**Mini camera quadcopter with propeller guard**

**Who and why**
- We sell toys through a large retail chain that renegotiates our price every year.
- Its customers are first-time pilots who want to film at home and on calm, dry days. They will hit walls.

**Volume and cost**
- 200,000 a year.
- Works cost at most US$12 with battery and without transmitter, with room to fall 3% a year.

**Size and flight**
- At most 145 x 145 mm over the guard and 40 mm high, ready to fly.
- At most 50 g in flight, guard and battery included.
- 0.12 h (about 7 minutes) in the air on one charge, at a mean draw of 11 W.
- Full-throttle thrust at least twice the flying weight.
- Takes off from tables and hard floors.

**Knocks**
- It may meet a wall at 1 m/s without its blades touching the guard.

**Filming**
- Looks forward, 0.3 megapixel, with no part of the aircraft straight ahead of the lens.
- Records on a microSD card (15 x 11 x 1 mm). Recording is started on the aircraft.
- Card and battery are changed by hand, without tools.

**Must work with**
- Our four-channel 2.4 GHz transmitter.
- Our charger for one 3.7 V lithium cell, with a two-pole plug of 2 mm pitch.
- The propeller puller from our accessory pack. Its fork is 1.0 mm thick and goes between motor and propeller.

**Seen from the ground**
- The pilot can tell nose from tail in dim light.

**Open**
- Layout, materials, processes and suppliers.

## Design

**Seven minutes from one small cell**

I start with energy, because it fixes the weight. 11 W for 0.12 h is 1.32 Wh, or 357 mAh at 3.7 V. I take a 380 mAh pouch, 38 x 20 x 7.5 mm and 10.5 g. At the 50 g limit each of four rotors must hover at 12.5 g and reach 25 g at full throttle, so every gram saved comes back twice.

Brushless motors would last longer, but each needs a three-phase bridge of six transistors. A brushed coreless motor needs one transistor and a diode, and the $12 aim settles it. The 7 x 20 mm size weighs about 3 g. An 8.5 mm can of the same length has 1.47 times the volume, so four would add nearly 6 g. Hover power goes with mass to the power 1.5, which would take 11 W to about 13 W. I stay with 7 mm.

The propellers sit straight on the 1 mm shafts. With 10 mm between neighbouring discs, and 4.8 mm from blade tip to the guard's outside, the width is twice the propeller's diameter plus 19.6 mm. A 62 mm propeller would just fit the limit. Its torque at a given speed is (62/55)^5 = 1.8 times that of a 55 mm one, however, and the same motor would draw more. With 55 mm I expect 24 g a rotor at 26,500 rpm, 1.3 mN m and 1.8 A. Motors and electronics then take 7.4 A through a plug rated for 9 A. Hover needs 0.58 mN m against a continuous 0.8 mN m, so full throttle is for bursts.

**Keeping the view clear**

A plus layout would put a leg straight in front of the lens. I set the motors on a 65 mm square with the nose between two arms. Diagonal propellers share one hand, so speed differences alone give pitch, roll and yaw.

Two boards end to end would take 57.5 mm before the camera is added, and the longer body would reach further under the discs. I stack instead: video board at the bottom, battery above it, flight board on top, in a body 59 mm long. The battery slides in through the tail. It swells with age, so its bay is 20.7 x 8.25 mm. Two bridges keep it off the flight board, with 0.6 mm between them and the board. A foam pad on a bulkhead takes up the battery's length, and the bulkhead's battery face lies 1.6 mm behind the camera head, so a nose knock doesn't drive the battery into it.

**Shells that come out of simple moulds**

At 200,000 a year the plastic pieces earn steel moulds. Body and arms split at a seam at 16.5 mm height, lower at the nose, into two ABS shells, with walls of 1.1 mm in the body and 1.0 mm in the arms. Thrust doesn't set these: 0.24 N at 46 mm is only 11 N mm. Moulding and room for wires do.

I could mould the legs with the belly, but each has a window on both flanks, and four legs at 45 degrees would ask for eight slides in the belly's tool. One separate leg, used four times, needs two slides in a small tool. Card slot, nail notch and the record button's hole all go on the belly's right flank, so that one slide forms them. The lens needs a second.

Each motor is held at two heights by crush ribs that reach in to 6.9 mm, in the upper shell's ring and in the leg. Its wires leave at the bottom, climb a slot in the leg's strut and run inward through the hollow arm.

**A guard that must flex, but not into the blades**

Four closed hoops would need 4 x 2π x 31.5 = 790 mm of rim. One outline that follows only the outer part of each lobe needs about 520 mm, and it is one piece to mould and fit. I choose polypropylene: it bends without cracking and is lighter than ABS.

The rim stands at 33 mm, about rotor height, and the spokes pass some 3 mm under the blades. A push on the rim therefore tips the tabs and bends the spokes upward. I stand the spokes on edge, 1.4 mm wide and 4 mm deep at the collar; laid flat, the same section would be an eighth as stiff. The collars end at 25.2 mm, just under the motor's top at 25.3 mm. The hub starts at 26.5 mm, which leaves 1.2 mm for the puller's fork.

The propellers are nylon, moulded in two hands, with a 0.94 mm bore.

**Wires, boards and bought parts**

Motors, camera module, lamps, battery, plugs and 13 thread-forming 1.4 mm screws are bought. White lamps on the front arms and blue ones on the rear arms show the heading; two small white lamps also light the canopy's eyes. The aerial is a quarter wave, 300/2.4/4 = 31 mm, laid round the inside of the nose. The power leads leave through a pinching slot in the tail's flank, above the battery's way. There is no power switch: pulling the plug cuts the power.

**Building and mending it**

The upper shell lies upside down in a nest. Flight board, lamps and legs go in from below. Then the motors are pressed in from the top, down to the legs' floors, with a nest backing the legs, and the arm wires are soldered. The belly is filled beside it with button, camera, video board, pad and battery holder. Three link wires with a spare loop join the two halves before they close on seven screws. Feet, guard and propellers are pushed on last, then the battery goes in.

A propeller or foot is changed in a moment. The guard comes off only after the propellers, since its spokes lie under the blades. A new motor means opening the belly and soldering.

**Check against the brief**

- Size: met, 129.6 x 129.6 x 33.8 mm against 145 x 145 x 40 mm.
- Mass: met by estimate at 43 g, of which motors 12 g and battery 10.5 g. To be weighed.
- Thrust: 4 x 24/43 = 2.2 times the weight, to be tested. At 50 g it would be 1.9, so the mass must stay below 48 g.
- Flight time and draw: to be tested, with little reserve. Motors at 0.74 A each, lamps and flight board make 3.05 A, or 11.3 W. Recording adds 0.15 A and gives 11.8 W, over the target, and 7.1 minutes to a flat cell. This counts all motor current as drawn from the cell. To get down to 11 W, the diodes must carry at least 0.23 A of the motors' 2.96 A between pulses, so the flight board pulses the motors at 40 kHz. Each pulse ends at about 2.5 A, which then runs on through the diode. With a winding of only 2 µH, my low estimate, that is 2.0 µC a pulse, or 0.32 A for four motors. The cell then gives 2.88 A, or 10.7 W, for 7.9 minutes. With edges of 0.3 µs the switching adds less than 0.1 W of heat to each transistor. The winding's inductance is to be measured.
- Wall at 1 m/s: met by estimate if the collars hold, to be tested. With spokes 2.8 mm deep at the collar and 2 mm at the tab, about 6 N on the rim, or a wall at 0.7 m/s, would close the 3 mm gap. They would take up 10 mJ, and at 1 m/s 43 g carries 22 mJ, so even twice the stiffness would fall short. The spokes are therefore 4 and 3.3 mm deep. Stiffness goes with depth cubed, which gives (4/2.8)^3 = 2.9 times at the collar and (3.3/2)^3 = 4.5 times at the tab. Over the whole spoke, whose middle line lies some 0.6 mm further below the rim, I get 3.1 times, or 31 mJ. This costs 0.4 g. Whether the collars hold three times the push has to be tested.
- Clear view: met straight ahead. The flared opening in front of the lens keeps at least 3.2 mm from its axis. The front legs stand 32.5 mm to either side, and the guard's rim passes 24.7 mm above the lens's axis.
- 0.3 megapixel: met by the module's rating.
- Card and battery by hand: met in layout. The slot, 11.8 x 1.7 mm, passes the microSD card, which ends flush behind a 10 mm nail notch. The catch's force is to be tested.
- Recording started on the aircraft: met, by the button on the right flank.
- Hard floors: met, but the belly clears the floor by only 1.8 mm, so carpet is out.
- Transmitter: to be tested.
- Charger and plug: met in voltage, poles and pitch, with one 3.7 V cell and a two-pole 2 mm plug. Polarity, the plug's shape and a charging current fit for 380 mAh have still to be checked against your charger.
- Puller: met at nominal sizes, 1.2 mm for a 1.0 mm fork. The 0.2 mm of play must also take the motor's and hub's tolerances, which is to be tested.
- Nose from tail: missed from below, since the arm lamps shine upward and the arms hide them. The leg's wall and the lamp's own leads lie under each lamp, so a way for its light to get down past them has to be worked out; the model doesn't have one. From the front, the sides and behind it is to be tested in dim light. The nose lamps are white like the front ones, since blue ones could be taken for the tail.
- Cost: not costed, so neither the US$12 nor the 3% yearly fall is shown. Parts, moulding and assembly have to be priced before the moulds are ordered. Brushed motors, the shared leg, the one-piece guard and the single side slide serve it.

A blocked motor sets the propeller's press fit. With a 0.95 mm bore I estimate that the loosest hub would hold 3.3 mN m, against 3.4 mN m from the motor, so it might slip in a crash. Such a hub is squeezed by at most the nominal 0.05 mm. A bore of 0.94 mm adds 0.01 mm, at least a fifth, and so holds 3.9 mN m or more. But a full cell at 4.2 V can raise the motor's torque to 3.4 x 4.2/3.7 = 3.9 mN m, and nylon's grip eases with time, so the hold isn't shown. A closer tolerance on the bore has to be worked out before release. Whether the tightest hubs stand it without cracking is to be tested.

design.py (build123d, millimetres) builds the pieces and their assembly, and ends with product, the parts list, where each made piece names the folder of its shop programs. Its other words: bodies: what moves as one, the first standing still; joins: how the copies of a body hold; joints: a tree, each at 0 in the pose drawn; stops: copies that meet at the end of a range; followers: pushed along until they touch; cables: drawn only; order: each copy with the way it comes from, and how far; show: about six seconds of the product at work; yearly: how many are made in a year; spec: the ratings, loads, sizes and flows of such a product; drives: what moves each axis; balances: it walks, flies, swims or balances. Part 1 of 2:

FILE: design.py
"""Mini camera quadcopter with a propeller guard. The nose points to -y; the aircraft's left is +x."""
import functools
import math
from bisect import bisect
from itertools import accumulate

from build123d import *


# Layout
SQUARE = 65
REACH = SQUARE / math.sqrt(2)  # from the middle to a motor
ARMS = (315, 225, 135, 45)  # front left, front right, rear right, rear left
ROTORS = ("front left", "front right", "rear right", "rear left")
PROP_ANGLES = (35, 150, 2, 72)  # diagonal propellers share one hand: A turns clockwise, B anticlockwise
SEAM = 16.5
NOSE_DIP = ((-19.5, SEAM), (-28, 12))  # the seam drops toward the nose and the tail: (y, z)
TAIL_DIP = ((19.5, SEAM), (33, 15.8))
WALL, BODY_WALL = 1.0, 1.1  # of the arms and of the body
DRAFT = 1.5
BLEND = 1.5  # between arms and body

# Skins: station, half width, top, bottom, fullness above and below the seam (2 is an ellipse)
HULL = [
    (-27.4, 1.2, 13.1, 11.5, 2.0, 2.0),
    (-26.8, 3.0, 14.1, 10.2, 2.0, 2.2),
    (-25.2, 5.5, 15.8, 7.4, 2.0, 2.4),
    (-22, 8.6, 18.1, 3.8, 1.9, 3.0),
    (-17.5, 11.9, 20.5, 2.6, 1.8, 5.0),
    (-12, 13.5, 22.6, 2.1, 1.8, 5.5),
    (-6, 14.5, 24.0, 1.8, 1.8, 5.5),
    (1, 14.9, 24.9, 1.8, 1.9, 5.5),
    (8, 14.3, 25.3, 1.8, 2.1, 6.0),
    (13, 13.3, 25.1, 1.8, 2.3, 7.5),
    (18, 11.8, 24.3, 1.9, 2.5, 9.0),
    (23, 8.8, 22.6, 1.9, 2.5, 9.0),
    (28, 5.2, 20.0, 1.9, 2.4, 9.0),
    (31, 2.7, 17.9, 1.9, 2.1, 9.0),
    (32, 1.0, 16.7, 1.9, 2.0, 9.0)]
ARM = [
    (12, 4.6, 20.4, 13.8, 2.1, 2.2),
    (17, 4.0, 20.2, 13.8, 2.1, 2.2),
    (21, 3.4, 19.9, 13.8, 2.1, 2.2),
    (26, 3.2, 19.8, 13.8, 2.1, 2.2),
    (32, 3.2, 19.8, 13.8, 2.1, 2.2),
    (36, 3.7, 19.9, 14.2, 2.3, 2.6),
    (40, 5.0, 20.0, 14.6, 2.8, 3.5),
    (44, 5.9, 20.1, 14.7, 3.2, 4.0),
    (47, 6.0, 20.1, 14.7, 3.2, 4.0),
    (50, 5.4, 20.0, 14.7, 3.2, 4.0),
    (53, 4.0, 19.8, 14.8, 3.0, 3.5),
    (55.5, 2.1, 19.6, 14.9, 2.6, 3.0),
    (56.6, 1.0, 19.4, 15.0, 2.4, 2.6)]
BELLY_END = 17.3
CREASE_AT, CREASE_Z, CREASE = 18, (20.6, 23.4), (0.5, 0.2)  # the line on each flank where the tail begins, square to the rear arm; width and depth

# Coreless motor 7 x 20 with a 1 mm shaft
MOTOR_D, MOTOR_L, MOTOR_Z = 7, 20, 5.3
SHAFT_D, SHAFT_OUT = 1, 5
BORE_D, GRIP_D, CRUSH_R = MOTOR_D + 0.1, MOTOR_D - 0.1, 0.3  # pods, legs and collars clear the can and hold it by the crests of crush ribs
CAN_WALL, CAP_H, TUBE_D, BUSH_D, BUSH_L, TUBE_Z = 0.35, 1.2, 2.4, 2, 1.8, 4.6
CUP_D, CUP_Z, COMMUTATOR_D = 5.2, 3.2, 1.8

# Pod and leg; x runs outward from the motor's axis
POD_TOP, POD_RING_D = 20.5, 9.2
POD_RING_Z, LEG_RIB_H, LEG_RIB_TURNS = 17.1, 3.5, (30, 150, 210, 330)  # the can is gripped at both ends
TIP_X, TIP_D, TIP_SEAT = 10.7, 3.4, 14.4
LAMP_X, LAMP_SEAT = 7, 17.7
LAMP_D, LAMP_H, LAMP_FLANGE = 2.9, 4.2, (3.8, 1)  # the standard 3 mm lamp: dome, and its flange's diameter and thickness
FOOT_H, FOOT_D = 3, 5.9
LEG = ((FOOT_H, 4.6, 5.2, 4.4), (15.6, 5.0, 8.3, 5.3))  # height, then how far the outline reaches inward, outward and sideways
LEG_ROOM = ((MOTOR_Z, 3.55, 3.55, 3.55), (SEAM + 0.1, 3.9, 7.4, 4.4))
WINDOW_W, WINDOW_Z, SILL = 4.8, (6.8, 14.2), (0.9, 0.3)  # the sill under each window: its height, and how far it stands out
STRUT_UNDER = ((-4.8, 3.4), (-6.9, 8.9), (-13, 14.4))
STRUT_OVER = ((-4.2, 7.6), (-6.6, 11.1), (-10.8, 14.8))
STRUT_W, WIRE_SLOT = 3.8, 1.3
LUG_L, LUG_NECK, LUG_HEAD, LUG_STEP = 2.2, 1.2, 2.2, 0.9  # T-lug that the foot is pulled over

# Arm joint: the cover's tongue enters the leg's wire slot, and a step on either side carries one of the leg's toes.
# A screw beside the joint draws the cover to the upper arm and so clamps the toes; a peg on one toe locates the leg
JOINT, JOINT_GAP, STEP_Z, TOE_L = 32.5, 0.1, 15.2, 1.2
ARM_BOSS, ARM_BOSS_D = (28.8, 0.6, 15.6), 3  # x, y and the height at which the bosses meet
PEG_AT, PEG_D, PEG_H = (32.4, 1.45), 1.1, 1.2
CLEAT_X, LANE = 21.5, -1.2  # the wires run through a slotted rib on this side of the arm

# Thread-forming screws 1.4
SCREW_D, PILOT_D, CLEAR_D, BOSS_D, RECESS_D, FLANGE = 1.4, 1.1, 1.55, 3.3, 2.9, 1.1
BODY_SCREW, TIP_SCREW = 4, 5
PAN_HEAD, LOW_HEAD, SCREW_PITCH = (2.7, 1.15), (2.5, 0.5), 0.45  # diameter and height; the low head stays above the battery bay's roof
SPIGOT_D, SPIGOT_H = 2.9, 1.1  # each upper boss enters a socket in the belly
NOSE_BOSS, SIDE_BOSS = (-6.1, -19.8, 13.8), (12.5, 0, 15.3)  # x, y and the height at which the bosses meet
SHELL_BOSSES = (NOSE_BOSS, SIDE_BOSS, (-SIDE_BOSS[0], *SIDE_BOSS[1:]))

# Flight board, 20 x 28
BOARD_T = 0.8
FLIGHT_Z, FLIGHT_W, FLIGHT_Y, FLIGHT_CORNER = 16.9, 20, (-13.5, 14.5), 2.5
FLIGHT_HOLES = ((-7.5, -9), (7.5, 8.5))
EYE_AT, EYE_R, EYE_TIP, EYE_TIP_R = (8, -12.1), 1.3, (7.5, -17), 0.6
POWER_PADS = ((-3.9, 13), (-0.6, 13))  # plus, minus
LINK_PADS = ((2.2, 13.2), (3.7, 13.2), (5.2, 13.2))  # to the video board: plus, minus, trigger
AERIAL_PAD = (2.3, -12.3)
CORNERS = ((1, -1), (-1, -1), (-1, 1), (1, 1))
MOTOR_PADS = [((8.7 * i, 5.9 * j), (8.7 * i, 3.4 * j)) for i, j in CORNERS]  # plus, minus
LAMP_PADS = [[(x * i, 11.5 if j > 0 else -12.4) for x in (8.7, 7.1)] for i, j in CORNERS]
LEAD_RIB_Y, LEAD_D, LEAD_SLOT = 17.2, 1.3, 1.05
EXIT_AT, EXIT_TURN, EXIT_TOP = (-3.6, 28.2), 15, 19  # the slot in the tail's right flank that pinches the power leads, above the battery's way

# Camera and video board
LENS_Z, HOOD_R, HOOD_Y = 7.5, 4.4, -23.6
LENS_D, CAMERA_W, CAMERA_Y = 5, 6, (-23.2, -20.8, -18.8)  # front of the lens, shoulder and back
VIDEO_Z, VIDEO_W, VIDEO_Y = 3.5, 18, (-14, 15.5)
VIDEO_PEGS, VIDEO_PEG_D = ((-5.6, -11.4), (6.6, 12.6)), 1.6
VIDEO_PADS = ((7.7, 8.9), (7.7, 7.2), (7.7, 5.5))  # plus, minus, trigger
FLEX_Y = -11
SOCKET_X, CARD_Y, VIDEO_EAR = -3.7, 8.5, (-10.1, 1.6)  # the card socket stands on an ear of the board, so that the card ends flush with the flank
CARD_Z, CARD_SLOT = 5.35, (11.8, 1.7)  # takes a microSD card, 15 x 11 x 1, with its lip upward
NAIL_NOTCH = (10, 3.8)  # lets a fingernail behind the card's lip
KEY_Y, KEY_W, KEY_H, KEY_STOP = -6, 2.6, 1.2, -11.75  # record button on the right side
KEY_L, DISH_X, DISH = 3.7, -12.7, (2.1, 1.2)  # it ends just under the flank, in a dish with these half axes
KEY_GAP, KEY_STROKE = 0.25, 0.2  # the button's free travel, which takes up the tolerances, and the switch's own
SIDE_Z, SWITCH_X = 5.0, -7.3

# Battery 380 mAh and its holder
CELL = (20, 38, 7.5)
BULKHEAD_Y, BULKHEAD_TOP = -17.2, 14.3  # the belly's wall that stops the battery, 1.6 behind the camera head
PAD, PAD_R, PAD_SQUEEZE = (18, 6, 2), 1, 0.5  # the foam on it takes up the battery's length
CELL_Y = BULKHEAD_Y + PAD[2] - PAD_SQUEEZE
TRAY_Z, TRAY_T, POST_T, ROOF_T = 6, 1, 1.1, 1.05
BAY_PLAY, HEADROOM = 0.35, 0.75  # for a pouch 0.5 over its width, and swollen by a tenth
CELL_Z = TRAY_Z + TRAY_T
BAY_X, BAY_TOP = CELL[0] / 2 + BAY_PLAY, CELL_Z + CELL[2] + HEADROOM
ROOF_TOP = BAY_TOP + ROOF_T
HOOP_Y, HOOP_L, RAMP = (-7.2, 7.2), 3.4, (0.7, 0.4)  # each bridge has a ramp toward the tail: its length and rise
FIN_X, FIN_Y = 5.9, (14.8, 20, 24.6)  # two fins in the tail roof the bay's mouth: front end, start and end of their ramp
TONGUE_W, TONGUE_Y = 7.4, (14, 27.5)
RIB_H, RIB_ANGLES = 1.6, (65, 24)  # the catch is twice the headroom high; its holding face and its lead-in
PLUG_AT, PLUG_PITCH = (7.5, 40.3, 17.8), 2
SLEEVE = ((-2.8, 6.7, 4.6), (-4.5, 6.7, 4.6), (-5.8, 4.4, 2.6), (-7.2, 4, 2.2))  # place along the socket, width, height

# Guard
LOBE_R, RIM_W, RIM_H, RIM_Z = 32.3, 1.6, 1.6, 33
WAIST = (45.8, 43.4)  # outer and inner edge of the rim at a notch
TAB_TURN, TAB_W, TAB_Z, TAB_LEAN = 6.5, (8.4, 5.2), 24.1, 0.4
COLLAR_D, COLLAR_H, NOTCH_W, NOTCH_D = 11, 4.7, 1.8, 8.6  # the collar ends under the can's top, on which the propeller puller bears
SPOKE_W, SPOKE_H, SPOKE_Z = 1.4, (4, 3.3), (22.7, 25.85)  # depth and height at collar and tab: 3 mm under the blades, a gap that takes some 18 N on the rim to close

# Propeller 55: radius, chord, blade angle, thickness
HUB_D, HUB_H, HUB_Z, BLADE_Z, HUB_BORE = 4, 7.3, 26.5, 4.2, 0.94
BLADE = ((1, 2.8, 26, 1.0), (4, 4.7, 23, 0.85), (8, 6.5, 19, 0.75), (13, 7.5, 15.5, 0.7), (18, 7.3, 13, 0.65), (22, 6.2, 11.5, 0.6),
         (25, 4.5, 10.5, 0.6), (26.7, 2.7, 10, 0.55), (27.5, 1, 10, 0.45))
CAMBER = 0.04
# The aerofoil's thickness from nose to tail, as shares of its greatest. It is the thinnest that nylon fills, 0.6 with a trailing edge of 0.2
AEROFOIL = (0, 0.5, 0.85, 0.98, 1, 1, 0.97, 0.88, 0.66, 0.34, 0)

UP = (Align.CENTER, Align.CENTER, Align.MIN)
DOWN = (Align.CENTER, Align.CENTER, Align.MAX)
ALONG_Y = Plane(origin=(0, 0, 0), x_dir=(0, 1, 0), z_dir=(0, 0, 1))


def slope(degrees):
    return math.tan(math.radians(degrees))


def seam(y):
    """Height of the seam between canopy and belly."""
    for (y0, z0), (y1, z1) in (NOSE_DIP, TAIL_DIP):
        if (y - y0) / (y1 - y0) > 0:
            return z0 + (z1 - z0) * (y - y0) / (y1 - y0)
    return SEAM


def even(rows, count):
    """Rows at even steps, on curves that pass through the given ones and never overshoot them."""
    steps = [math.hypot(b[0] - a[0], max(abs(b[1] - a[1]), abs(b[2] - a[2]))) for a, b in zip(rows, rows[1:])]
    rates = [[(v - u) / h for u, v in zip(a, b)] for a, b, h in zip(rows, rows[1:], steps)]
    slopes = [rates[0], *([2 * p * q / (p + q) if p * q > 0 else 0 for p, q in zip(a, b)] for a, b in zip(rates, rates[1:])), rates[-1]]
    out = []
    for i in range(count):
        s, k = i * sum(steps) / (count - 1), 0
        while k < len(steps) - 1 and s > steps[k]:
            s, k = s - steps[k], k + 1
        t, h = s / steps[k], steps[k]
        out.append([(1 + 2 * t) * (1 - t) ** 2 * a + t * (1 - t) ** 2 * h * p + t * t * (3 - 2 * t) * b + t * t * (t - 1) * h * q
                    for a, b, p, q in zip(rows[k], rows[k + 1], slopes[k], slopes[k + 1])])
    return out


def arch(x, half, base, crest, full, draft):
    """A section across x from the seam to the crest; its drafted flanks run on past the seam, to be trimmed there."""
    rise, spans = crest - base, 16
    lean = min(draft * abs(rise), 0.3 * half)
    turns = [k * math.pi / 600 for k in range(601)]
    lifts = [math.sin(t) ** (2 / full) if 0 < k < 600 else 0 for k, t in enumerate(turns)]
    fine = [Vector(x, (half - lean * r) * math.copysign(abs(math.cos(t)) ** (2 / full), math.cos(t)), base + rise * r) for t, r in zip(turns, lifts)]
    run = [0, *accumulate((b - a).length for a, b in zip(fine, fine[1:]))]
    spots = [(bisect(run, s := run[-1] * k / spans) - 1, s) for k in range(1, spans)]
    points = [fine[0], *(fine[i] + (fine[i + 1] - fine[i]) * ((s - run[i]) / (run[i + 1] - run[i])) for i, s in spots), fine[-1]]
    up, down = (Vector(0, -lean, way * rise).normalized() * (run[-1] / spans) for way in (1, -1))
    points = [points[0] - up, *points, points[-1] + down]
    return Wire([Edge.make_spline(points, [up, down], parameters=list(range(spans + 3)), scale=False), Edge.make_line(points[-1], points[0])])


def skin(table, side, inset, base=lambda x: SEAM, at=Plane.XY):
    """The smooth solid above (side 1) or below (-1) the seam; with an inset, what lies that far inside it."""
    rows = even([(x, half, top, n) if side > 0 else (x, half, bottom, m) for x, half, top, bottom, n, m in table], 26)
    sections = []
    for a, (x, half, crest, full), b in zip([rows[0], *rows], rows, [*rows[1:], rows[-1]]):
        wide, high = (math.hypot(1, (b[i] - a[i]) / (b[0] - a[0])) for i in (1, 2))
        if full < 2.1:  # pointed sections need more to keep their flanks as thick
            full, wide = full - 0.6 * inset * (2.1 - full), wide * (1 + 0.5 * (2.1 - full))
        depth = inset * (1 + 0.45 * abs(base(b[0]) - base(a[0])) / (b[0] - a[0]))  # and so do those that sink with the seam
        half, crest = half - depth * wide, crest - side * depth * high
        if half > 0.6 and side * (crest - base(x)) > 0.4:
            sections.append(at * arch(x, half, base(x), crest, full, slope(DRAFT) * min(wide, 3)))
    return Solid.make_loft(sections)


@functools.cache
def hull(side, inset=0.0):
    return skin(HULL if side > 0 else HULL[:12], side, inset, seam, ALONG_Y)


@functools.cache
def arm(side, inset=0.0):
    return skin(ARM, side, inset)


def on_arms(shape):
    return [shape.rotate(Axis.Z, a) for a in ARMS]


def post(x, y, z0, z1, d, draft=0.7):
    """A round boss, pin or cored hole that is d across at z1 and grows toward its root at z0."""
    h = abs(z1 - z0)
    return Solid.make_cone(d / 2 + h * slope(draft), d / 2, h, Plane((x, y, z0), z_dir=(0, 0, z1 - z0)))


def pilot(x, y, mouth, depth, d=PILOT_D, lead=0.25, point=0.0):
    """A cored hole with a lead-in, running up from its mouth; its last stretch may taper like the screw's point."""
    line = [(0, -0.1), (d / 2 + lead + 0.1, -0.1), (d / 2, lead), (d / 2, depth - point), *([(d / 4, depth)] if point else []), (0, depth)]
    return Solid.revolve(Face(Wire.make_polygon([(x + r, y, mouth + z) for r, z in line])), 360, Axis((x, y, 0), (0, 0, 1)))


def rib(xs, ys, z0, z1, draft=0.7):
    """A block that spans xs and ys at z1 and grows toward its root at z0."""
    def outline(z, g):
        return Wire.make_polygon([(xs[0] - g, ys[0] - g, z), (xs[1] + g, ys[0] - g, z), (xs[1] + g, ys[1] + g, z), (xs[0] - g, ys[1] + g, z)])
    return Solid.make_loft([outline(z0, abs(z1 - z0) * slope(draft)), outline(z1, 0)], ruled=True)


def ribbed_bore(d, grip, count):
    """A bore whose crush ribs reach in to the diameter grip."""
    with BuildSketch() as bore:
        Circle(d / 2)
        with PolarLocations(grip / 2 + CRUSH_R, count):
            Circle(CRUSH_R, mode=Mode.SUBTRACT)
    return bore.sketch


def egg(z, inward, outward, sideways):
    """A level section of the leg."""
    turns = [k * math.pi / 8 for k in range(16)]
    points = [(math.cos(t) * (outward if math.cos(t) > 0 else inward), math.sin(t) * sideways, z) for t in turns]
    return Wire([Edge.make_spline(points, periodic=True, parameters=list(range(17)))])


@functools.cache
def below_seam():
    """All that lies under the seam."""
    with BuildPart() as below:
        with Locations((0, 0, SEAM)):
            Box(140, 140, 40, align=DOWN)
        with BuildSketch(Plane.YZ):
            for (y0, z0), (y1, z1) in (NOSE_DIP, TAIL_DIP):
                Polygon(*sorted([(y0, z0), (y1, z1)]), (y1 * 1.1, z0), align=None)
        extrude(amount=12.5, both=True, mode=Mode.SUBTRACT)
    return below.part


@functools.cache
def airframe(side):
    """The solid half of body and arms on that side of the seam, the arms blended into the body."""
    with BuildPart() as half:
        add([hull(side), *on_arms(arm(side))])
        add(below_seam(), mode=Mode.SUBTRACT if side > 0 else Mode.INTERSECT)
        roots = [e for e in half.edges() if 14 < math.hypot((c := e.center()).X, c.Y) < 23 and abs(abs(c.X) - abs(c.Y)) < 4 and side * (c.Z - SEAM) > 1]
        fillet(roots, BLEND)
    return half.part


@functools.cache
def upper_arm_fittings():
    """What stands inside one arm of the upper shell: wire cleat, screw boss, peg socket, lamp seat and motor ring."""
    with BuildPart() as fittings:
        add(rib((CLEAT_X - 0.45, CLEAT_X + 0.45), (-4, 4), POD_TOP, SEAM + 0.1))
        add(rib((CLEAT_X - 1, CLEAT_X + 1), (LANE - 0.8, LANE + 0.8), SEAM - 1, SEAM + 1.6), mode=Mode.SUBTRACT)
        add([post(*ARM_BOSS[:2], POD_TOP, SEAM + 0.1, ARM_BOSS_D + 0.1), post(*PEG_AT, POD_TOP, SEAM + 0.1, PEG_D + 1.7)])
        add(rib((ARM_BOSS[0] - 1, PEG_AT[0]), (ARM_BOSS[1], 4), POD_TOP, SEAM + 0.1))
        add(rib((REACH + 4, REACH + TIP_X - 1), (-6, 6), POD_TOP + 1, LAMP_SEAT))
        add(post(REACH, 0, POD_TOP + 1, POD_RING_Z, POD_RING_D + 0.4))
        add(arm(1, WALL / 2), mode=Mode.INTERSECT)
        add(post(*ARM_BOSS[:2], SEAM + 0.5, ARM_BOSS[2], ARM_BOSS_D))
    return fittings.part


def board_pilots(grow=0.0):
    """The holes for the flight board's screws, cored up to the canopy's wall."""
    return [pilot(x, y, FLIGHT_Z + BOARD_T, BODY_SCREW - BOARD_T + spare + grow, PILOT_D + 2 * grow, point=0.7) for (x, y), spare in zip(FLIGHT_HOLES, (0.5, 1.8))]


def arm_pilots(grow=0.0):
    """The holes for the arm covers' screws."""
    return on_arms(pilot(*ARM_BOSS, BODY_SCREW - FLANGE + 0.5 + grow, PILOT_D + 2 * grow, point=0.7))


def lead_exit():
    """The slot through which the power leads leave the tail, one over the other."""
    return rib((-LEAD_SLOT / 2, LEAD_SLOT / 2), (-3.2, 3.2), BAY_TOP - 1, EXIT_TOP).rotate(Axis.Z, EXIT_TURN).translate((*EXIT_AT, 0))


def tail_fin(x):
    """One of the fins whose lower edge leads the battery down under the bay's roof."""
    front, knee, end = FIN_Y
    with BuildPart() as fin:
        add(rib((x - 0.45, x + 0.45), (front, end + 1), 26, BAY_TOP, 0.5))
        with BuildSketch(Plane.YZ):
            Polygon((knee, BAY_TOP), (knee, BAY_TOP - 1), (end + 2, BAY_TOP - 1), (end + 2, SEAM), (end, SEAM), align=None)
        extrude(amount=BAY_X, both=True, mode=Mode.SUBTRACT)
    return fin.part


def tail_creases():
    with BuildPart() as creases:
        with Locations((0, 0, CREASE_Z[0])), PolarLocations(CREASE_AT, 2, 45, 180):
            Box(CREASE[0], 2 * CREASE_AT - 6, CREASE_Z[1] - CREASE_Z[0], align=UP)
        with Locations((0, 0, SEAM)):
            Box(10, 80, 20, mode=Mode.SUBTRACT)
        add(hull(1, CREASE[1]), mode=Mode.SUBTRACT)
    return creases.part


@functools.cache
def make_upper_shell():
    board_top = FLIGHT_Z + BOARD_T
    with BuildPart() as inner:
        for x, y in FLIGHT_HOLES:
            add([post(x, y, 26, board_top, BOSS_D), post(-x, y, 26, board_top, 1.4)])
        add([post(x, y, 26, SEAM + 0.1, BOSS_D) for x, y, z in SHELL_BOSSES])
        # rib across the tail, whose two slots pinch the power leads' soft insulation
        add(rib((-12, 12), (LEAD_RIB_Y - 0.55, LEAD_RIB_Y + 0.55), 26, 20.2))
        add([rib((x - LEAD_SLOT / 2, x + LEAD_SLOT / 2), (LEAD_RIB_Y - 1, LEAD_RIB_Y + 1), 19, 22.4) for x, _ in POWER_PADS], mode=Mode.SUBTRACT)
        add([tail_fin(FIN_X), tail_fin(-FIN_X)])
        # four ribs bear on the battery holder's posts, beside the flight board
        add([rib((BAY_X + 0.1, 15), (y - 0.45, y + 0.45), 26, SEAM + 0.1, 0.5).rotate(Axis.Z, turn) for y in HOOP_Y for turn in (0, 180)])
        add(hull(1, WALL / 2), mode=Mode.INTERSECT)
        add([rib((BAY_X + 0.15, BAY_X + 1.5), (y - 0.42, y + 0.42), SEAM + 0.3, ROOF_TOP).rotate(Axis.Z, turn) for y in HOOP_Y for turn in (0, 180)])
    with BuildPart() as shell:
        add(airframe(1))
        add(tail_creases(), mode=Mode.SUBTRACT)
        add([hull(1, BODY_WALL), *on_arms(arm(1, WALL))], mode=Mode.SUBTRACT)
        add([inner.part, *on_arms(upper_arm_fittings())])
        add(lead_exit(), mode=Mode.SUBTRACT)
        add(post(*NOSE_BOSS[:2], SEAM + 0.5, NOSE_BOSS[2] + SPIGOT_H + 0.1, BOSS_D - 0.1))
        add([post(x, y, SEAM + 0.5, z, SPIGOT_D) for x, y, z in SHELL_BOSSES])
        # motor rings and tip bosses
        add(on_arms(post(REACH, 0, POD_TOP - 1.2, POD_TOP, POD_RING_D, 3)))
        tip = post(REACH + TIP_X, 0, SEAM, POD_TOP, TIP_D - 0.1)
        add(on_arms(tip.fillet(0.7, [tip.edges().sort_by(Axis.Z)[-1]])))
        with BuildSketch(Plane.XY.offset(POD_TOP)), PolarLocations(REACH, 4, 45):
            add(ribbed_bore(BORE_D, GRIP_D, 6))
        extrude(amount=-5, mode=Mode.SUBTRACT)
        with Locations((0, 0, POD_TOP)), PolarLocations(REACH, 4, 45):
            Cone(GRIP_D / 2 - 0.1, GRIP_D / 2 + 0.4, 0.5, align=DOWN, mode=Mode.SUBTRACT)
        add(on_arms(pilot(REACH + LAMP_X, 0, LAMP_SEAT, 4, LAMP_D + 0.15, 0.1)), mode=Mode.SUBTRACT)
        add(on_arms(post(REACH + LAMP_X, 0, SEAM - 0.1, LAMP_SEAT - 0.05, LAMP_FLANGE[0] + 0.3)), mode=Mode.SUBTRACT)
        add(on_arms(pilot(REACH + TIP_X, 0, SEAM, TIP_SEAT + TIP_SCREW + 0.5 - SEAM)), mode=Mode.SUBTRACT)
        add(on_arms(pilot(*PEG_AT, SEAM + 0.1, PEG_H + 0.1, PEG_D + 0.15, 0.2)), mode=Mode.SUBTRACT)
        add(board_pilots() + arm_pilots(), mode=Mode.SUBTRACT)
        add([pilot(x, y, z, BODY_SCREW - FLANGE + 0.5) for x, y, z in SHELL_BOSSES], mode=Mode.SUBTRACT)
        # the eyes, through which the nose lamps shine
        run, turn = math.dist(EYE_AT, EYE_TIP), math.degrees(math.atan2(EYE_TIP[1] - EYE_AT[1], EYE_TIP[0] - EYE_AT[0]))
        c = (EYE_R - EYE_TIP_R) / run
        s = math.sqrt(1 - c * c)
        with BuildSketch(Plane.XY.offset(board_top + 0.5)):
            with BuildLine(Pos(*EYE_AT) * Rot(0, 0, turn)):
                back = ThreePointArc((EYE_R * c, EYE_R * s), (-EYE_R, 0), (EYE_R * c, -EYE_R * s))
                front = ThreePointArc((run + EYE_TIP_R * c, -EYE_TIP_R * s), (run + EYE_TIP_R, 0), (run + EYE_TIP_R * c, EYE_TIP_R * s))
                Line(back @ 1, front @ 0)
                Line(front @ 1, back @ 0)
            make_face()
            mirror(about=Plane.YZ)
        extrude(amount=6, mode=Mode.SUBTRACT)
    return shell.part


@functools.cache
def lower_arm_fittings():
    """What one arm cover carries: the screw's pad and the solid end under the steps."""
    with BuildPart() as fittings:
        add(rib((ARM_BOSS[0] - ARM_BOSS_D / 2 - 1, JOINT - JOINT_GAP), (-4, 4), 13, SEAM - 0.1, 0))
        add(arm(-1, WALL / 2), mode=Mode.INTERSECT)
    return fittings.part


def cover_end():
    """All that is cut from the end of an arm cover: it leaves the tongue and the two steps."""
    with BuildPart() as end:
        add([rib((JOINT - JOINT_GAP, 60), (-8, 8), 10, 20, 0), rib((JOINT - TOE_L - JOINT_GAP, JOINT), (-8, 8), STEP_Z, 20, 0)])
        tongue = rib((JOINT - 2 * TOE_L, JOINT - JOINT_GAP), (0.1 - WIRE_SLOT / 2, WIRE_SLOT / 2 - 0.1), STEP_Z, SEAM - 0.3, 0)
        add(tongue.chamfer(0.25, None, tongue.edges().group_by(Axis.Z)[-1].filter_by(Axis.X)), mode=Mode.SUBTRACT)
    return end.part


def screw_seat(x, y, z, spigot_d):
    """The recess for a screw's head, the hole for its shank and the socket for the upper shell's boss, which ends at z."""
    return [post(x, y, 0, z - FLANGE, RECESS_D, 0.5), Solid.make_cylinder(CLEAR_D / 2, FLANGE, Plane((x, y, z - FLANGE))),
            post(x, y, z + SPIGOT_H + 0.2, z, spigot_d + 0.15, 3)]


def lens_opening():
    """The hood's flared mouth, and the bore whose crush ribs hold the lens barrel."""
    with BuildPart() as opening:
        with BuildSketch(Plane.YZ.shift_origin((0, 0, LENS_Z))):
            Polygon((-29, 0), (HOOD_Y + 0.8, 0), (HOOD_Y + 0.8, 3.1), (HOOD_Y, 3.3), (-29, 3.6), align=None)
        revolve(axis=Axis((0, 0, LENS_Z), (0, 1, 0)))
        with BuildSketch(Plane.XZ.offset(-CAMERA_Y[1])), Locations((0, LENS_Z)):
            add(ribbed_bore(LENS_D + 0.15, LENS_D - 0.1, 6))
        extrude(amount=CAMERA_Y[1] - HOOD_Y)
    return opening.part


def side_openings():
    """Card slot, nail notch, button hole and the button's dish in the right side."""
    sizes = ((CARD_Y, CARD_Z, *CARD_SLOT, -VIDEO_W / 2), (CARD_Y, CARD_Z + NAIL_NOTCH[1] / 2, *NAIL_NOTCH, -VIDEO_W / 2),
             (KEY_Y, SIDE_Z, KEY_W + 0.3, KEY_H + 0.25, KEY_STOP))
    dish = [Wire.make_ellipse(DISH[0] + g, DISH[1] + g, Plane((x, KEY_Y, SIDE_Z), x_dir=(0, 1, 0), z_dir=(1, 0, 0))) for x, g in ((DISH_X, 0), (DISH_X - 1.8, 1.2), (-20, 1.4))]
    return [Solid.make_box(20 + x, w, h, Plane((-20, y - w / 2, z - h / 2))) for y, z, w, h, x in sizes] + [Solid.make_loft(dish, ruled=True)]


def screw_scallops():
    """Where the screws' recesses break out of the belly's flanks."""
    return [rib((0.25, 5), (-1.1, 1.1), 0, top).rotate(Axis.Z, way).translate((x, y, 0))
            for (x, y, _), way, top in zip(SHELL_BOSSES, (230, 0, 180), (6.4, 8.5, 8.5))]


def tail_opening():
    """All that lies behind the belly's open end."""
    line = [(BELLY_END - 0.3, 0), (30, 0), (30, 20), (BELLY_END + 0.1, 20)]
    return Solid.extrude(Face(Wire.make_polygon([(-12.2, y, z) for y, z in line])), (24.4, 0, 0))


@functools.cache
def make_lower_shell():
    with BuildPart() as inner:
        # wall behind the hood, whose shoulder takes the camera head
        with BuildSketch(Plane.XZ.offset(-CAMERA_Y[1])):
            with Locations((0, LENS_Z)):
                Circle(HOOD_R + 0.1)
                Trapezoid(2 * (HOOD_R + 0.1 + LENS_Z * slope(1)), LENS_Z, 89, align=(Align.CENTER, Align.MAX))
        extrude(amount=8)
        add([post(x, y, 0, z + SPIGOT_H, RECESS_D + 1.85, 0.5) for x, y, z in SHELL_BOSSES])
        add(rib((-BAY_X, BAY_X), (-3, 3), SEAM + 1, TRAY_Z, 0.5), mode=Mode.SUBTRACT)  # flats for the battery
        x, y, z = NOSE_BOSS
        add(rib((x - 5, x - 1), (y - 1.6, y + 1.6), 0, z - 0.2))
        # the bulkhead that stops the battery, braced to the hood's wall on both sides of the camera head
        cheek = CAMERA_W / 2 + 0.25
        for side in (1, -1):
            add(rib(sorted((side * cheek, side * 14)), (BULKHEAD_Y - 1.2, BULKHEAD_Y - 0.05), 0, BULKHEAD_TOP, 0.5))
            add(rib(sorted((side * (cheek + 0.02), side * (cheek + 1.1))), (CAMERA_Y[1] - 1, BULKHEAD_Y - 0.5), 0, LENS_Z + HOOD_R - 1.5, 0.5))
        add([rib((-14, -cheek - 0.5), (y, BULKHEAD_Y - 0.5), 0, z - 0.3, 0.5), rib((x, -cheek - 0.5), (y - 5, y), 0, LENS_Z + HOOD_R - 1.6, 0.5)])
        add(rib((6.2, 7.3), (y - 5, BULKHEAD_Y - 0.5), 0, z - 0.3, 0.5))
        add(rib((-15, KEY_STOP), (KEY_Y - DISH[0] - 1.4, KEY_Y + DISH[0] + 1.4), 2, SIDE_Z + DISH[1] + 1.6, 0))
        add([post(x, y, 1, VIDEO_Z, 3.4) for x, y in VIDEO_PEGS] + [post(-x, y, 1, VIDEO_Z, 1.6) for x, y in VIDEO_PEGS])
        add(rib((-14, 14), (BELLY_END - 1.3, BELLY_END + 1), 1, TRAY_Z))
        add(hull(-1, WALL / 2), mode=Mode.INTERSECT)
    with BuildPart() as shell:
        add(airframe(-1))
        with Locations((0, HOOD_Y, LENS_Z)):
            Cylinder(HOOD_R, 6, rotation=(-90, 0, 0), align=UP)
        fillet(shell.edges().filter_by(GeomType.CIRCLE).sort_by(Axis.Z)[0], 0.4)
        add([hull(-1, BODY_WALL), *on_arms(arm(-1, WALL))], mode=Mode.SUBTRACT)
        with BuildSketch(Plane.XY.offset(VIDEO_Z - 0.1)):  # room round the video board's corners
            Polygon(*video_outline(), align=None)
            offset(amount=0.2, kind=Kind.INTERSECTION)
        extrude(amount=2, mode=Mode.SUBTRACT)
        add(inner.part)
        # seats for the camera head and the button's flange
        add(rib((-CAMERA_W / 2 - 0.05, CAMERA_W / 2 + 0.05), (CAMERA_Y[1], CAMERA_Y[2]), LENS_Z, LENS_Z - CAMERA_W / 2 - 0.03, 0), mode=Mode.SUBTRACT)
        add(rib((KEY_STOP, KEY_STOP + 2), (KEY_Y - KEY_W / 2 - 1.1, KEY_Y + KEY_W / 2 + 1.1), SIDE_Z + 0.3, SIDE_Z - KEY_H / 2 - 0.2, 0), mode=Mode.SUBTRACT)
        add(on_arms(lower_arm_fittings()))
        add(on_arms(cover_end()), mode=Mode.SUBTRACT)
        # the open tail end, with a notch under the holder's tongue
        add(tail_opening(), mode=Mode.SUBTRACT)
        add(rib((-TONGUE_W / 2 - 0.5, TONGUE_W / 2 + 0.5), (BELLY_END - 2, BELLY_END + 1), 8, TRAY_Z - 0.9), mode=Mode.SUBTRACT)
        for x, y in VIDEO_PEGS:
            with Locations((x, y, VIDEO_Z)):
                Cylinder(VIDEO_PEG_D / 2, 2.7, align=UP)
            with Locations((x, y, VIDEO_Z + 2.7)):
                Cone(VIDEO_PEG_D / 2, VIDEO_PEG_D / 2 - 0.25, 0.4, align=UP)
        for boss in SHELL_BOSSES:
            add(screw_seat(*boss, SPIGOT_D), mode=Mode.SUBTRACT)
        for cut in screw_seat(*ARM_BOSS, ARM_BOSS_D):
            add(on_arms(cut), mode=Mode.SUBTRACT)
        add([lens_opening(), *side_openings(), *screw_scallops()], mode=Mode.SUBTRACT)
    return shell.part


def pod_half(inset=0.0):
    """The lower half of arm and pod, about the motor's axis."""
    return arm(-1, inset).translate((-REACH, 0, 0))


def leg_room(grow=0.0):
    return Solid.make_loft([egg(z, *(r + grow for r in reach)) for z, *reach in LEG_ROOM], ruled=True)


def leg_ribs():
    """The crush ribs that grip the can's lower end, with their lead-in."""
    top = MOTOR_Z + LEG_RIB_H
    with BuildPart() as ribs:
        add([rib((GRIP_D / 2 + 0.03, 6), (-0.25, 0.25), MOTOR_Z, top, 0.5).rotate(Axis.Z, turn) for turn in LEG_RIB_TURNS])
        add(leg_room(0.2), mode=Mode.INTERSECT)
        with Locations((0, 0, top)):
            Cone(GRIP_D / 2, GRIP_D / 2 + 0.5, 1, align=DOWN, mode=Mode.SUBTRACT)
    return ribs.part


def window_sills():
    (z0, *foot), (z1, *head) = LEG
    top, (height, out) = WINDOW_Z[0], SILL
    rings = [egg(z, *(a + (b - a) * (z - z0) / (z1 - z0) + g for a, b in zip(foot, head))) for z, g in ((top - height, -0.1), (top, out))]
    return Solid.make_loft(rings, ruled=True) & rib((0.5 - WINDOW_W / 2, WINDOW_W / 2 - 0.5), (-8, 8), 0, SEAM, 0)


def wedge(outline, width, draft):
    """An outline in x and z, as a plate that is width thick at the seam and changes by the draft toward the floor."""
    plate = Solid.extrude(Face(outline).translate((0, -5, 0)), (0, 10, 0))
    return plate & rib((-20, 5), (-width / 2, width / 2), 0, SEAM, draft)


def wire_slot():
    """The slot that leads the motor's wires from under the can, up the strut and into the arm."""
    line = [(-15, 1), (-1.25, 1), (-1.25, MOTOR_Z + 0.6), (-4.5, MOTOR_Z + 0.6), (-4.85, SEAM), (-15, SEAM)]
    return wedge(Wire.make_polygon([(x, 0, z) for x, z in line]), WIRE_SLOT, 0.6)


def leg_window():
    with BuildPart() as window:
        with BuildSketch(Plane.XZ):
            with Locations((0, sum(WINDOW_Z) / 2)):
                RectangleRounded(WINDOW_W, WINDOW_Z[1] - WINDOW_Z[0], 0.5)
        extrude(amount=20, both=True)
    return window.part


@functools.cache
def make_leg():
    under, over = ([Vector(x, 0, z) for x, z in line] for line in (STRUT_UNDER, STRUT_OVER))
    root = Vector(-3.9, 0, under[0].Z)
    strut = Wire([Edge.make_three_point_arc(*under), Edge.make_line(under[2], over[2]), Edge.make_three_point_arc(*over),
                  Edge.make_line(over[0], root), Edge.make_line(root, under[0])])
    start = JOINT - REACH
    with BuildPart() as leg:
        add(Solid.make_loft([egg(*row) for row in LEG], ruled=True))
        fillet(leg.edges().sort_by(Axis.Z)[0], 0.5)
        add([pod_half(), wedge(strut, STRUT_W, -0.6), window_sills()])
        add(rib((start - TOE_L, 20), (-10, 10), 0, SEAM, 0), mode=Mode.INTERSECT)
        add([pod_half(WALL), leg_room()], mode=Mode.SUBTRACT)
        add(leg_ribs())
        add(post(0, 0, MOTOR_Z + 0.1, FOOT_H + 1.2, 4.8), mode=Mode.SUBTRACT)
        # the toes that lie on the cover's steps, and the peg
        add(rib((start - TOE_L, start + 1), (-3, 3), 13, SEAM, 0) & pod_half(WALL / 2))
        add(rib((start - 2 * TOE_L, start), (-8, 8), 0, STEP_Z, 0), mode=Mode.SUBTRACT)
        peg = post(PEG_AT[0] - REACH, PEG_AT[1], SEAM - 0.2, SEAM + PEG_H, PEG_D)
        add(peg.chamfer(0.3, None, [peg.edges().sort_by(Axis.Z)[-1]]))
        add(post(TIP_X, 0, SEAM, TIP_SEAT, TIP_D - 0.05))
        # a finger between the lamp's leads keeps the lamp in its seat
        add(rib((LAMP_X + 0.8, TIP_X - 1.2), (-0.5, 0.5), SEAM - 1.1, SEAM))
        with Locations((TIP_X, 0, SEAM)):
            Cylinder(CLEAR_D / 2, 3, align=DOWN, mode=Mode.SUBTRACT)
        add([wire_slot(), leg_window()], mode=Mode.SUBTRACT)
        add(foot_lug())
    return leg.part


def foot_lug(play=0.0):
    with BuildPart() as lug:
        with Locations((0, 0, FOOT_H)):
            Box(LUG_L + play, LUG_NECK + play, LUG_STEP, align=DOWN)
        with Locations((0, 0, FOOT_H - LUG_STEP)):
            Box(LUG_L + play, LUG_HEAD + play, LUG_STEP + play, align=DOWN)
        chamfer(lug.edges().filter_by(Axis.X).group_by(Axis.Z)[0], 0.4)
    return lug.part


def make_foot():
    with BuildPart() as foot:
        Cone(FOOT_D / 2 - 0.35, FOOT_D / 2, FOOT_H, align=UP)
        fillet(foot.edges().sort_by(Axis.Z)[0], 0.7)
        add(foot_lug(0.06), mode=Mode.SUBTRACT)
    return foot.part


def clover(radius, waist):
    """Four lobes about the motors, joined by round notches that reach in to the waist."""
    a, d = SQUARE / 2, waist - SQUARE / 2
    notch = (a * a + d * d - radius ** 2) / (2 * (radius - d))
    lobe, centre = Vector(a, a), Vector(0, waist + notch)
    meet = lobe + (centre - lobe).normalized() * radius
    quarter = [Edge.make_three_point_arc((meet.Y, meet.X), lobe + Vector(1, 1).normalized() * radius, meet),
               Edge.make_three_point_arc(meet, (0, waist), (-meet.X, meet.Y))]
    return Face(Wire([edge.rotate(Axis.Z, 90 * k) for k in range(4) for edge in quarter]))


TAB_IN = LOBE_R - RIM_W - 0.1
TAB_FOOT = TAB_IN - TAB_LEAN


def spoke_height(r):
    return SPOKE_Z[0] + (SPOKE_Z[1] - SPOKE_Z[0]) * (r - COLLAR_D / 2) / (TAB_FOOT - COLLAR_D / 2)


def spoke_section(r, depth):
    """A full oval that stands on edge."""
    turns = [k * math.pi / 8 for k in range(16)]
    points = [Vector(0, SPOKE_W * math.sin(t), depth * math.cos(t)) * (1 + 0.12 * math.sin(2 * t) ** 2) / 2 + Vector(r, 0, spoke_height(r)) for t in turns]
    return Wire([Edge.make_spline(points, periodic=True, parameters=list(range(17)))])


def guard_spoke():
    """One curved spoke and the tab that carries the rim, about the motor's axis."""
    with BuildPart() as tab:
        with BuildSketch(Plane.XZ):
            Polygon((TAB_IN, RIM_Z), (TAB_FOOT, SPOKE_Z[1]), (TAB_FOOT + 0.05, TAB_Z), (TAB_FOOT + 1.5, TAB_Z), (LOBE_R - 0.15, RIM_Z), align=None)
        revolve(axis=Axis.Z)
        with BuildSketch(Plane.YZ) as side:
            Polygon((-TAB_W[0] / 2 - 1.2, RIM_Z), (-TAB_W[0] / 2, RIM_Z - 1.2), (-TAB_W[1] / 2, TAB_Z - 0.05), (TAB_W[1] / 2, TAB_Z - 0.05),
                    (TAB_W[0] / 2, RIM_Z - 1.2), (TAB_W[0] / 2 + 1.2, RIM_Z), align=None)
            fillet(side.vertices().filter_by(lambda v: v.Y < RIM_Z - 1), 1.2)
        extrude(amount=LOBE_R + 1, mode=Mode.INTERSECT)
    radii = [NOTCH_D / 2 + 0.4 + (TAB_FOOT + 0.2 - NOTCH_D / 2) * k / 4 for k in range(5)]
    sections = [spoke_section(r, SPOKE_H[0] + (SPOKE_H[1] - SPOKE_H[0]) * k / 4).rotate(Axis.Z, TAB_TURN * (k / 4) ** 1.5) for k, r in enumerate(radii)]
    return tab.part.rotate(Axis.Z, TAB_TURN).fuse(Solid.make_loft(sections))


@functools.cache
def make_guard():
    top, spoke = POD_TOP + COLLAR_H, guard_spoke()
    with BuildPart() as corner:
        with BuildSketch(Plane.XZ) as section:
            Polygon((BORE_D / 2, POD_TOP), (COLLAR_D / 2 - 0.15, POD_TOP), (COLLAR_D / 2, SPOKE_Z[0]), (COLLAR_D / 2 - 0.05, top),
                    (BORE_D / 2 + 0.06, top), align=None)
            fillet(section.vertices().group_by(Axis.Y)[-1].sort_by(Axis.X)[-1], 0.3)
        revolve(axis=Axis.Z)
        add([post(GRIP_D / 2 + CRUSH_R, 0, POD_TOP + 0.2, top - 0.3, 2 * CRUSH_R).rotate(Axis.Z, 90 * k) for k in range(4)])
        with Locations((0, 0, POD_TOP)):
            Cone(BORE_D / 2 + 0.3, GRIP_D / 2 - 0.1, 0.6, align=UP, mode=Mode.SUBTRACT)
        for turn in (45, 135):
            add(rib((-NOTCH_D / 2, NOTCH_D / 2), (-NOTCH_W / 2, NOTCH_W / 2), top + 0.1, POD_TOP - 0.1).rotate(Axis.Z, turn), mode=Mode.SUBTRACT)
        add([spoke, spoke.rotate(Axis.Z, 90)])
    left = corner.part.translate((SQUARE / 2, SQUARE / 2, 0))
    right = left.mirror(Plane.YZ)
    with BuildPart() as guard:
        with BuildSketch(Plane.XY.offset(RIM_Z)):
            add(clover(LOBE_R, WAIST[0]))
            add(clover(LOBE_R - RIM_W, WAIST[1]), mode=Mode.SUBTRACT)
        extrude(amount=RIM_H / 2, both=True)
        fillet(guard.edges().filter_by(lambda e: abs(e.center().Z - RIM_Z) > RIM_H / 2 - 0.01), 0.65)
        add([left, right, left.rotate(Axis.Z, 180), right.rotate(Axis.Z, 180)])
    return guard.part


def camber_line(row, t):
    """A point of a blade section's middle line; t runs from -1 at the trailing to 1 at the leading edge."""
    r, chord, angle, _ = row
    return Vector(r, t * chord / 2, BLADE_Z + t * chord / 2 * slope(angle) + CAMBER * chord * (0.6 - t * t))


def blade_rows():
    return even(BLADE, 14)


def blade():
    """One blade along +x, for a propeller that turns anticlockwise."""
    back = [(math.cos(k * math.pi / 10), share / 2) for k, share in enumerate(AEROFOIL)]
    outline = back[5:] + [(t, -half) for t, half in back[-2:0:-1]] + back[:5]
    sections = []
    for row in blade_rows():
        points = [camber_line(row, t) + Vector(0, 0, row[3] * half) for t, half in outline]
        sections.append(Wire([Edge.make_spline(points, periodic=True, parameters=list(range(21)))]))
    return Solid.make_loft(sections)


@functools.cache
def make_propeller_b():
    """Turns anticlockwise, seen from above."""
    r, dome, one = HUB_D / 2, HUB_D / 2 - 0.1, blade()
    with BuildPart() as propeller:
        with BuildSketch(Plane.XZ):
            with BuildLine():
                flank = Polyline((0, HUB_H), (0, 0), (r - 0.1, 0), (r, BLADE_Z - 1.4), (r, BLADE_Z + 1.1), (dome, HUB_H - dome))
                RadiusArc(flank @ 1, flank @ 0, -dome)
            make_face()
        revolve(axis=Axis.Z)
        add([one, one.rotate(Axis.Z, 180)])
        add(pilot(0, 0, 0, MOTOR_Z + MOTOR_L + SHAFT_OUT - HUB_Z, HUB_BORE, 0.3), mode=Mode.SUBTRACT)  # pressed on the 1 mm motor shaft
    return propeller.part


@functools.cache
def make_propeller_a():
    """Turns clockwise, seen from above."""
    with BuildPart() as propeller:
        add(make_propeller_b())
        mirror(about=Plane.XZ, mode=Mode.REPLACE)
    return propeller.part


def hoop_window(y):
    """The room under one of the holder's two bridges and its ramp, open through the floor."""
    front, knee, back = y - HOOP_L / 2 - 0.1, y + HOOP_L / 2, y + HOOP_L / 2 + RAMP[0] + 0.1
    g = (BAY_TOP - TRAY_Z + 1) * slope(1)
    side = [(front - g, TRAY_Z - 1), (back + g, TRAY_Z - 1), (back, BAY_TOP + RAMP[1]), (knee, BAY_TOP), (front, BAY_TOP)]
    room = Solid.extrude(Face(Wire.make_polygon([(-20, *p) for p in side])), (40, 0, 0))
    return room & rib((-BAY_X, BAY_X), (-20, 20), TRAY_Z - 1, BAY_TOP + RAMP[1], 0.5)


@functools.cache
def make_battery_holder():
    half, front, back = CELL[0] / 2 - 0.3, CELL_Y + 0.2, CELL_Y + CELL[1]
    side = BAY_X + POST_T
    with BuildPart() as holder:
        with BuildSketch(Plane.XY.offset(TRAY_Z)):
            edge = [(half - 1.5, front), (half, front + 1.5), (half, BELLY_END - 0.3),
                    (TONGUE_W / 2, BELLY_END - 0.3), (TONGUE_W / 2, TONGUE_Y[1] - 1), (TONGUE_W / 2 - 1, TONGUE_Y[1])]
            Polygon(*edge, *[(-x, y) for x, y in edge[::-1]], align=None)
            with Locations(*[(0, y + RAMP[0] / 2) for y in HOOP_Y]):
                Rectangle(2 * side + 0.3, HOOP_L + RAMP[0] + 2.6)
            with Locations(*[(i * (TONGUE_W / 2 + 0.5), TONGUE_Y[0]) for i in (-1, 1)]):
                Rectangle(1, BELLY_END - TONGUE_Y[0], align=(Align.CENTER, Align.MIN), mode=Mode.SUBTRACT)
        extrude(amount=TRAY_T)
        # two bridges keep the battery off the flight board and its screws; the canopy's ribs bear on their posts
        for y in HOOP_Y:
            add(rib((-side, side), (y - HOOP_L / 2, y + HOOP_L / 2 + RAMP[0]), CELL_Z, ROOF_TOP, 0.6))
            add(hoop_window(y), mode=Mode.SUBTRACT)
        # the rib on the springy tongue keeps the battery in; a pull, or a thumb on its lead-in, frees it
        hold, lead = (RIB_H / slope(a) for a in RIB_ANGLES)
        with BuildSketch(Plane.YZ):
            Polygon((back, CELL_Z), (back + hold + 0.4 + lead, CELL_Z), (back + hold + 0.4, CELL_Z + RIB_H), (back + hold, CELL_Z + RIB_H), align=None)
        extrude(amount=TONGUE_W / 2 - 1, both=True)
        # two posts are pressed down the belly's pegs until they clamp the video board; the flats of their holes are crushed
        foot = VIDEO_Z + BOARD_T
        add([post(x, y, TRAY_Z, foot, 3.4) for x, y in VIDEO_PEGS])
        with BuildSketch(Plane.XY.offset(foot)), Locations(*VIDEO_PEGS):
            RegularPolygon(VIDEO_PEG_D / 2 - 0.03, 6, major_radius=False)
        extrude(amount=CELL_Z - foot, mode=Mode.SUBTRACT)
        with Locations(*[(x, y, foot) for x, y in VIDEO_PEGS]):
            Cone(VIDEO_PEG_D / 2 + 0.3, VIDEO_PEG_D / 2 - 0.1, 0.4, align=UP, mode=Mode.SUBTRACT)
    return holder.part


def make_battery_pad():
    """Self-adhesive foam, as cut."""
    with BuildPart() as pad:
        with BuildSketch():
            RectangleRounded(*PAD[:2], PAD_R)
        extrude(amount=PAD[2])
    return pad.part


def make_record_button():
    with BuildPart() as button:
        with BuildSketch(Plane.XY.offset(SIDE_Z - KEY_H / 2)):
            with Locations((SWITCH_X - 2.1 - KEY_GAP, KEY_Y)):
                RectangleRounded(KEY_L, KEY_W, 0.5, align=(Align.MAX, Align.CENTER))
            with Locations((KEY_STOP, KEY_Y)):
                Rectangle(1, KEY_W + 1.8, align=(Align.MIN, Align.CENTER))
        extrude(amount=KEY_H)
    return button.part


def flight_outline():
    x, (front, rear), c = FLIGHT_W / 2, FLIGHT_Y, FLIGHT_CORNER
    return [(-x, front), (x, front), (x, rear - c), (x - c, rear), (c - x, rear), (-x, rear - c)]


def video_outline():
    x, (front, rear) = VIDEO_W / 2, VIDEO_Y
    ear_x, ear_y = VIDEO_EAR
    return [(x - 2.1, front), (x, front + 4.7), (x, rear - 1.2), (x - 0.4, rear), (ear_x + 0.4, rear), (ear_x, rear - 0.4), (ear_x, ear_y),
            (-x, ear_y + ear_x + x), (-x, front + 4.7), (2.1 - x, front)]


def bare_board(outline, holes, d):
    with BuildPart() as board:
        with BuildSketch():
            Polygon(*outline, align=None)
            with Locations(*holes):
                Circle(d / 2, mode=Mode.SUBTRACT)
        extrude(amount=BOARD_T)
    return board.part


def make_flight_board():
    return bare_board(flight_outline(), FLIGHT_HOLES, CLEAR_D)


def make_video_board():
    return bare_board(video_outline(), VIDEO_PEGS, VIDEO_PEG_D + 0.2)


# Bought pieces

def turned(*line):
    with BuildPart() as piece:
        with BuildSketch(Plane.XZ):
            Polygon(*line, align=None)
        revolve(axis=Axis.Z)
    return piece.part


def sleeve(outside, inside, z0, z1):
    return turned((inside / 2, z0), (outside / 2, z0), (outside / 2, z1), (inside / 2, z1))


def make_motor_can():
    """The can with the central tube that carries the magnet and the bushes."""
    r, top = MOTOR_D / 2, MOTOR_L
    return turned((r - CAN_WALL, 0), (r, 0), (r, top - 0.3), (r - 0.3, top), (BUSH_D / 2, top), (BUSH_D / 2, TUBE_Z), (TUBE_D / 2, TUBE_Z),
                  (TUBE_D / 2, top - 2.7), (1.6, top - 2.7), (1.6, top - CAN_WALL), (r - CAN_WALL, top - CAN_WALL))


def make_motor_magnet():
    return sleeve(CUP_D - 0.3, TUBE_D, TUBE_Z, MOTOR_L - 2.7)


def make_motor_bush():
    return sleeve(BUSH_D, SHAFT_D + 0.04, 0, BUSH_L)


def make_motor_cap():
    """The end cap with the posts of its two brushes; the shaft's end runs on its floor."""
    with BuildPart() as cap:
        Cylinder(MOTOR_D / 2 - CAN_WALL, CAP_H, align=UP)
        with Locations((0, 0, CAP_H)):
            Cylinder(1.5, CAP_H / 2, align=DOWN, mode=Mode.SUBTRACT)
            with Locations(*[(i * 2, i * (COMMUTATOR_D / 2 + 0.53), 0) for i in (-1, 1)]):
                Box(0.8, 0.8, 1.1, align=UP)
    return cap.part


def make_motor_brush():
    with BuildPart() as brush:
        with Locations((0.9, COMMUTATOR_D / 2 + 0.03, CAP_H + 0.4)):
            Box(3, 0.1, 0.6, align=(Align.CENTER, Align.MIN, Align.MIN))
    return brush.part

def make_motor_shaft():
    """The shaft with its commutator and the disc that carries the winding."""
    r, top = SHAFT_D / 2, MOTOR_L + SHAFT_OUT
    return turned((0, CAP_H / 2), (r - 0.2, CAP_H / 2), (r, CAP_H / 2 + 0.2), (r, CAP_H + 0.2), (COMMUTATOR_D / 2, CAP_H + 0.2), (COMMUTATOR_D / 2, CUP_Z),
                  (CUP_D / 2, CUP_Z), (CUP_D / 2, TUBE_Z - 0.3), (r, TUBE_Z - 0.3), (r, top - 0.2), (r - 0.2, top), (0, top))


def make_motor_winding():
    return sleeve(CUP_D + 0.8, CUP_D, CUP_Z - 0.4, MOTOR_L - 1.2)


def make_screw(length, head=PAN_HEAD):
    r, h = head[0] / 2, head[1]
    with BuildPart() as screw:
        add(turned((0, -length), (0.15, -length), (SCREW_D / 2, 1.1 - length), (SCREW_D / 2, 0), (r, 0), (r, 0.55 * h), (r - 0.35 * h, h), (0, h)))
        with Locations((0, 0, h)), PolarLocations(0, 2, angular_range=180):
            Box(1.5, 0.35, 0.6 * h, align=DOWN, mode=Mode.SUBTRACT)
    return screw.part


def make_arm_lamp():
    """3 mm lamp with cropped leads; the top of its flange is at z = 0."""
    with BuildPart() as lamp:
        Cylinder(LAMP_D / 2, LAMP_H - LAMP_D / 2, align=UP)
        with Locations((0, 0, LAMP_H - LAMP_D / 2)):
            Sphere(LAMP_D / 2, arc_size1=0, align=UP)
        Cylinder(LAMP_FLANGE[0] / 2, LAMP_FLANGE[1], align=DOWN)
        with Locations((0, 0, -LAMP_FLANGE[1])), GridLocations(0, 2.54, 1, 2):
            Box(0.5, 0.5, 0.6, align=DOWN)
    return lamp.part


def make_nose_lamp():
    with BuildPart() as lamp:
        Box(2.4, 2, 1.1, align=UP)
        Cylinder(0.9, 2.3, align=UP)
        with Locations((0, 0, 2.3)):
            Sphere(0.9, arc_size1=0, align=UP)
    return lamp.part


def make_camera_head():
    front, shoulder, back = CAMERA_Y
    with BuildPart() as head:
        with BuildSketch(Plane.XZ.offset(-back)):
            RectangleRounded(CAMERA_W, CAMERA_W, 0.5)
        extrude(amount=back - shoulder)
        with BuildSketch(Plane.XZ.offset(-shoulder)):
            Circle(LENS_D / 2)
        extrude(amount=shoulder - front)
        chamfer(head.edges().sort_by(Axis.Y)[0], 0.3)
        with Locations(Plane.XZ.offset(-front)):
            Cone(1.2, 1.7, 0.5, align=DOWN, mode=Mode.SUBTRACT)
    return head.part


def make_camera_lens():
    with BuildPart() as lens:
        with BuildSketch(Plane.XY):
            with BuildLine():
                rim = Polyline((0, CAMERA_Y[0] + 0.1), (0, CAMERA_Y[0] + 0.5), (1.15, CAMERA_Y[0] + 0.5))
                RadiusArc(rim @ 1, rim @ 0, 1.9)
            make_face()
        revolve(axis=Axis.Y)
    return lens.part


def make_switch():
    """Side-push tact switch; its plunger points to -x."""
    with BuildPart() as switch:
        Box(2.9, 3.5, 1.35, align=UP)
        with Locations((-1.45, 0, 0.7)):
            Box(2, 1.8, 0.9, mode=Mode.SUBTRACT)
    return switch.part


def make_switch_plunger():
    with BuildPart() as plunger:
        with Locations((-2.1, 0, 0.7)):
            Box(1.65 - KEY_STROKE, 1.7, 0.8, align=(Align.MIN, Align.CENTER, Align.CENTER))
    return plunger.part


def make_battery():
    with BuildPart() as battery:
        Box(*CELL, align=(Align.CENTER, Align.MIN, Align.MIN))
        fillet(battery.edges().filter_by(Axis.Y), 1.8)
        fillet(battery.faces().sort_by(Axis.Y)[0].edges(), 1)
    return battery.part


def plug_nose(play):
    """The polarised nose of the battery plug, with its catch."""
    with BuildPart() as nose:
        with BuildSketch(Plane.YZ.offset(2.5)) as section:
            Rectangle(4.6 + play, 2.4 + play)
            chamfer(section.vertices().group_by(Axis.Y)[0], 0.6)
        extrude(amount=-5 - play)
        with BuildSketch(Plane.XZ):
            Polygon((-0.8 - play, 1.2), (0.9 + play, 1.2), (0.7 + play, 1.55 + play), (0.3, 1.55 + play), align=None)
        extrude(amount=0.6 + play, both=True)
    return nose.part


def make_power_socket():
    with BuildPart() as socket:
        with Locations((-1, 0, 0.15)):
            Box(6.5, 6.2, 4.1)
        chamfer(socket.edges().filter_by(Axis.X), 0.4)
        add(plug_nose(0.06), mode=Mode.SUBTRACT)
    return socket.part


def make_socket_sleeve():
    """The heat-shrink sleeve over the back of the socket and its two leads."""
    with BuildPart() as boot:
        for x, w, h in SLEEVE:
            with BuildSketch(Plane.YZ.offset(x)), Locations((0, 0.15)):
                RectangleRounded(w, h, 0.8)
        loft(ruled=True)
        add(make_power_socket(), mode=Mode.SUBTRACT)
        with BuildSketch(Plane.YZ):
            SlotCenterToCenter(PLUG_PITCH, LEAD_D + 0.1)
        extrude(amount=SLEEVE[-1][0], mode=Mode.SUBTRACT)
    return boot.part


def make_battery_plug():
    with BuildPart() as plug:
        add(plug_nose(0))
        with Locations((2.25, 0, 0)):
            Box(1.3, 5.6, 3.2, align=(Align.MIN, Align.CENTER, Align.CENTER))
    return plug.part


# Wiring
# Supply: one lithium polymer cell, 3.7 V, 380 mAh, 25C (9.5 A, twice that for seconds), with its protection board.
#   About 3 A in flight, 7.4 A at full throttle, and 10 A if a propeller is then blocked.
#   The two-pole plug behind the tail (9 A, 15 A for seconds) is the switch and the hard stop; its leads end in holes J1 of the flight board.
# VBAT: motors M1 to M4, 0.85 ohm, 1.8 A each at full throttle and 4.4 A blocked, switched low at 40 kHz by Q1 to Q4 with a diode across each;
#   one pair along each arm. The processor ramps the pulses at a start, and cuts all four when a blocked one makes the cell's voltage dip.
# VBAT: arm lamps and nose lamps, 5 mA each, switched together by Q5; one enamelled pair along each arm.
# VBAT: video board, 0.15 A, by three wires (plus, minus, trigger); its own regulators feed recorder, card, microphone and,
#   through the flex, the camera head.
# +3V0, 50 mA, from U4: processor, gyro with accelerometer, radio. There are no brakes or encoders.
# Aerial: a quarter wave of stiff wire, from the flight board's front edge into the nose.

def cable(d, finish, corners):
    """A wire that rounds the corners of this way."""
    corners = [Vector(c) for c in corners]
    ways = [(b - a).normalized() for a, b in zip(corners, corners[1:])]
    points = [corners[0], *((a + b) / 2 for a, b in zip(corners[1:-2], corners[2:-1])), corners[-1]]
    return {"d": d, "finish": finish, "through": [["frame", [round(v, 2) for v in p], [round(v, 3) for v in w]] for p, w in zip(points, ways)]}


def along_arm(k, line):
    return [Vector(*p).rotate(Axis.Z, ARMS[k]) for p in line]
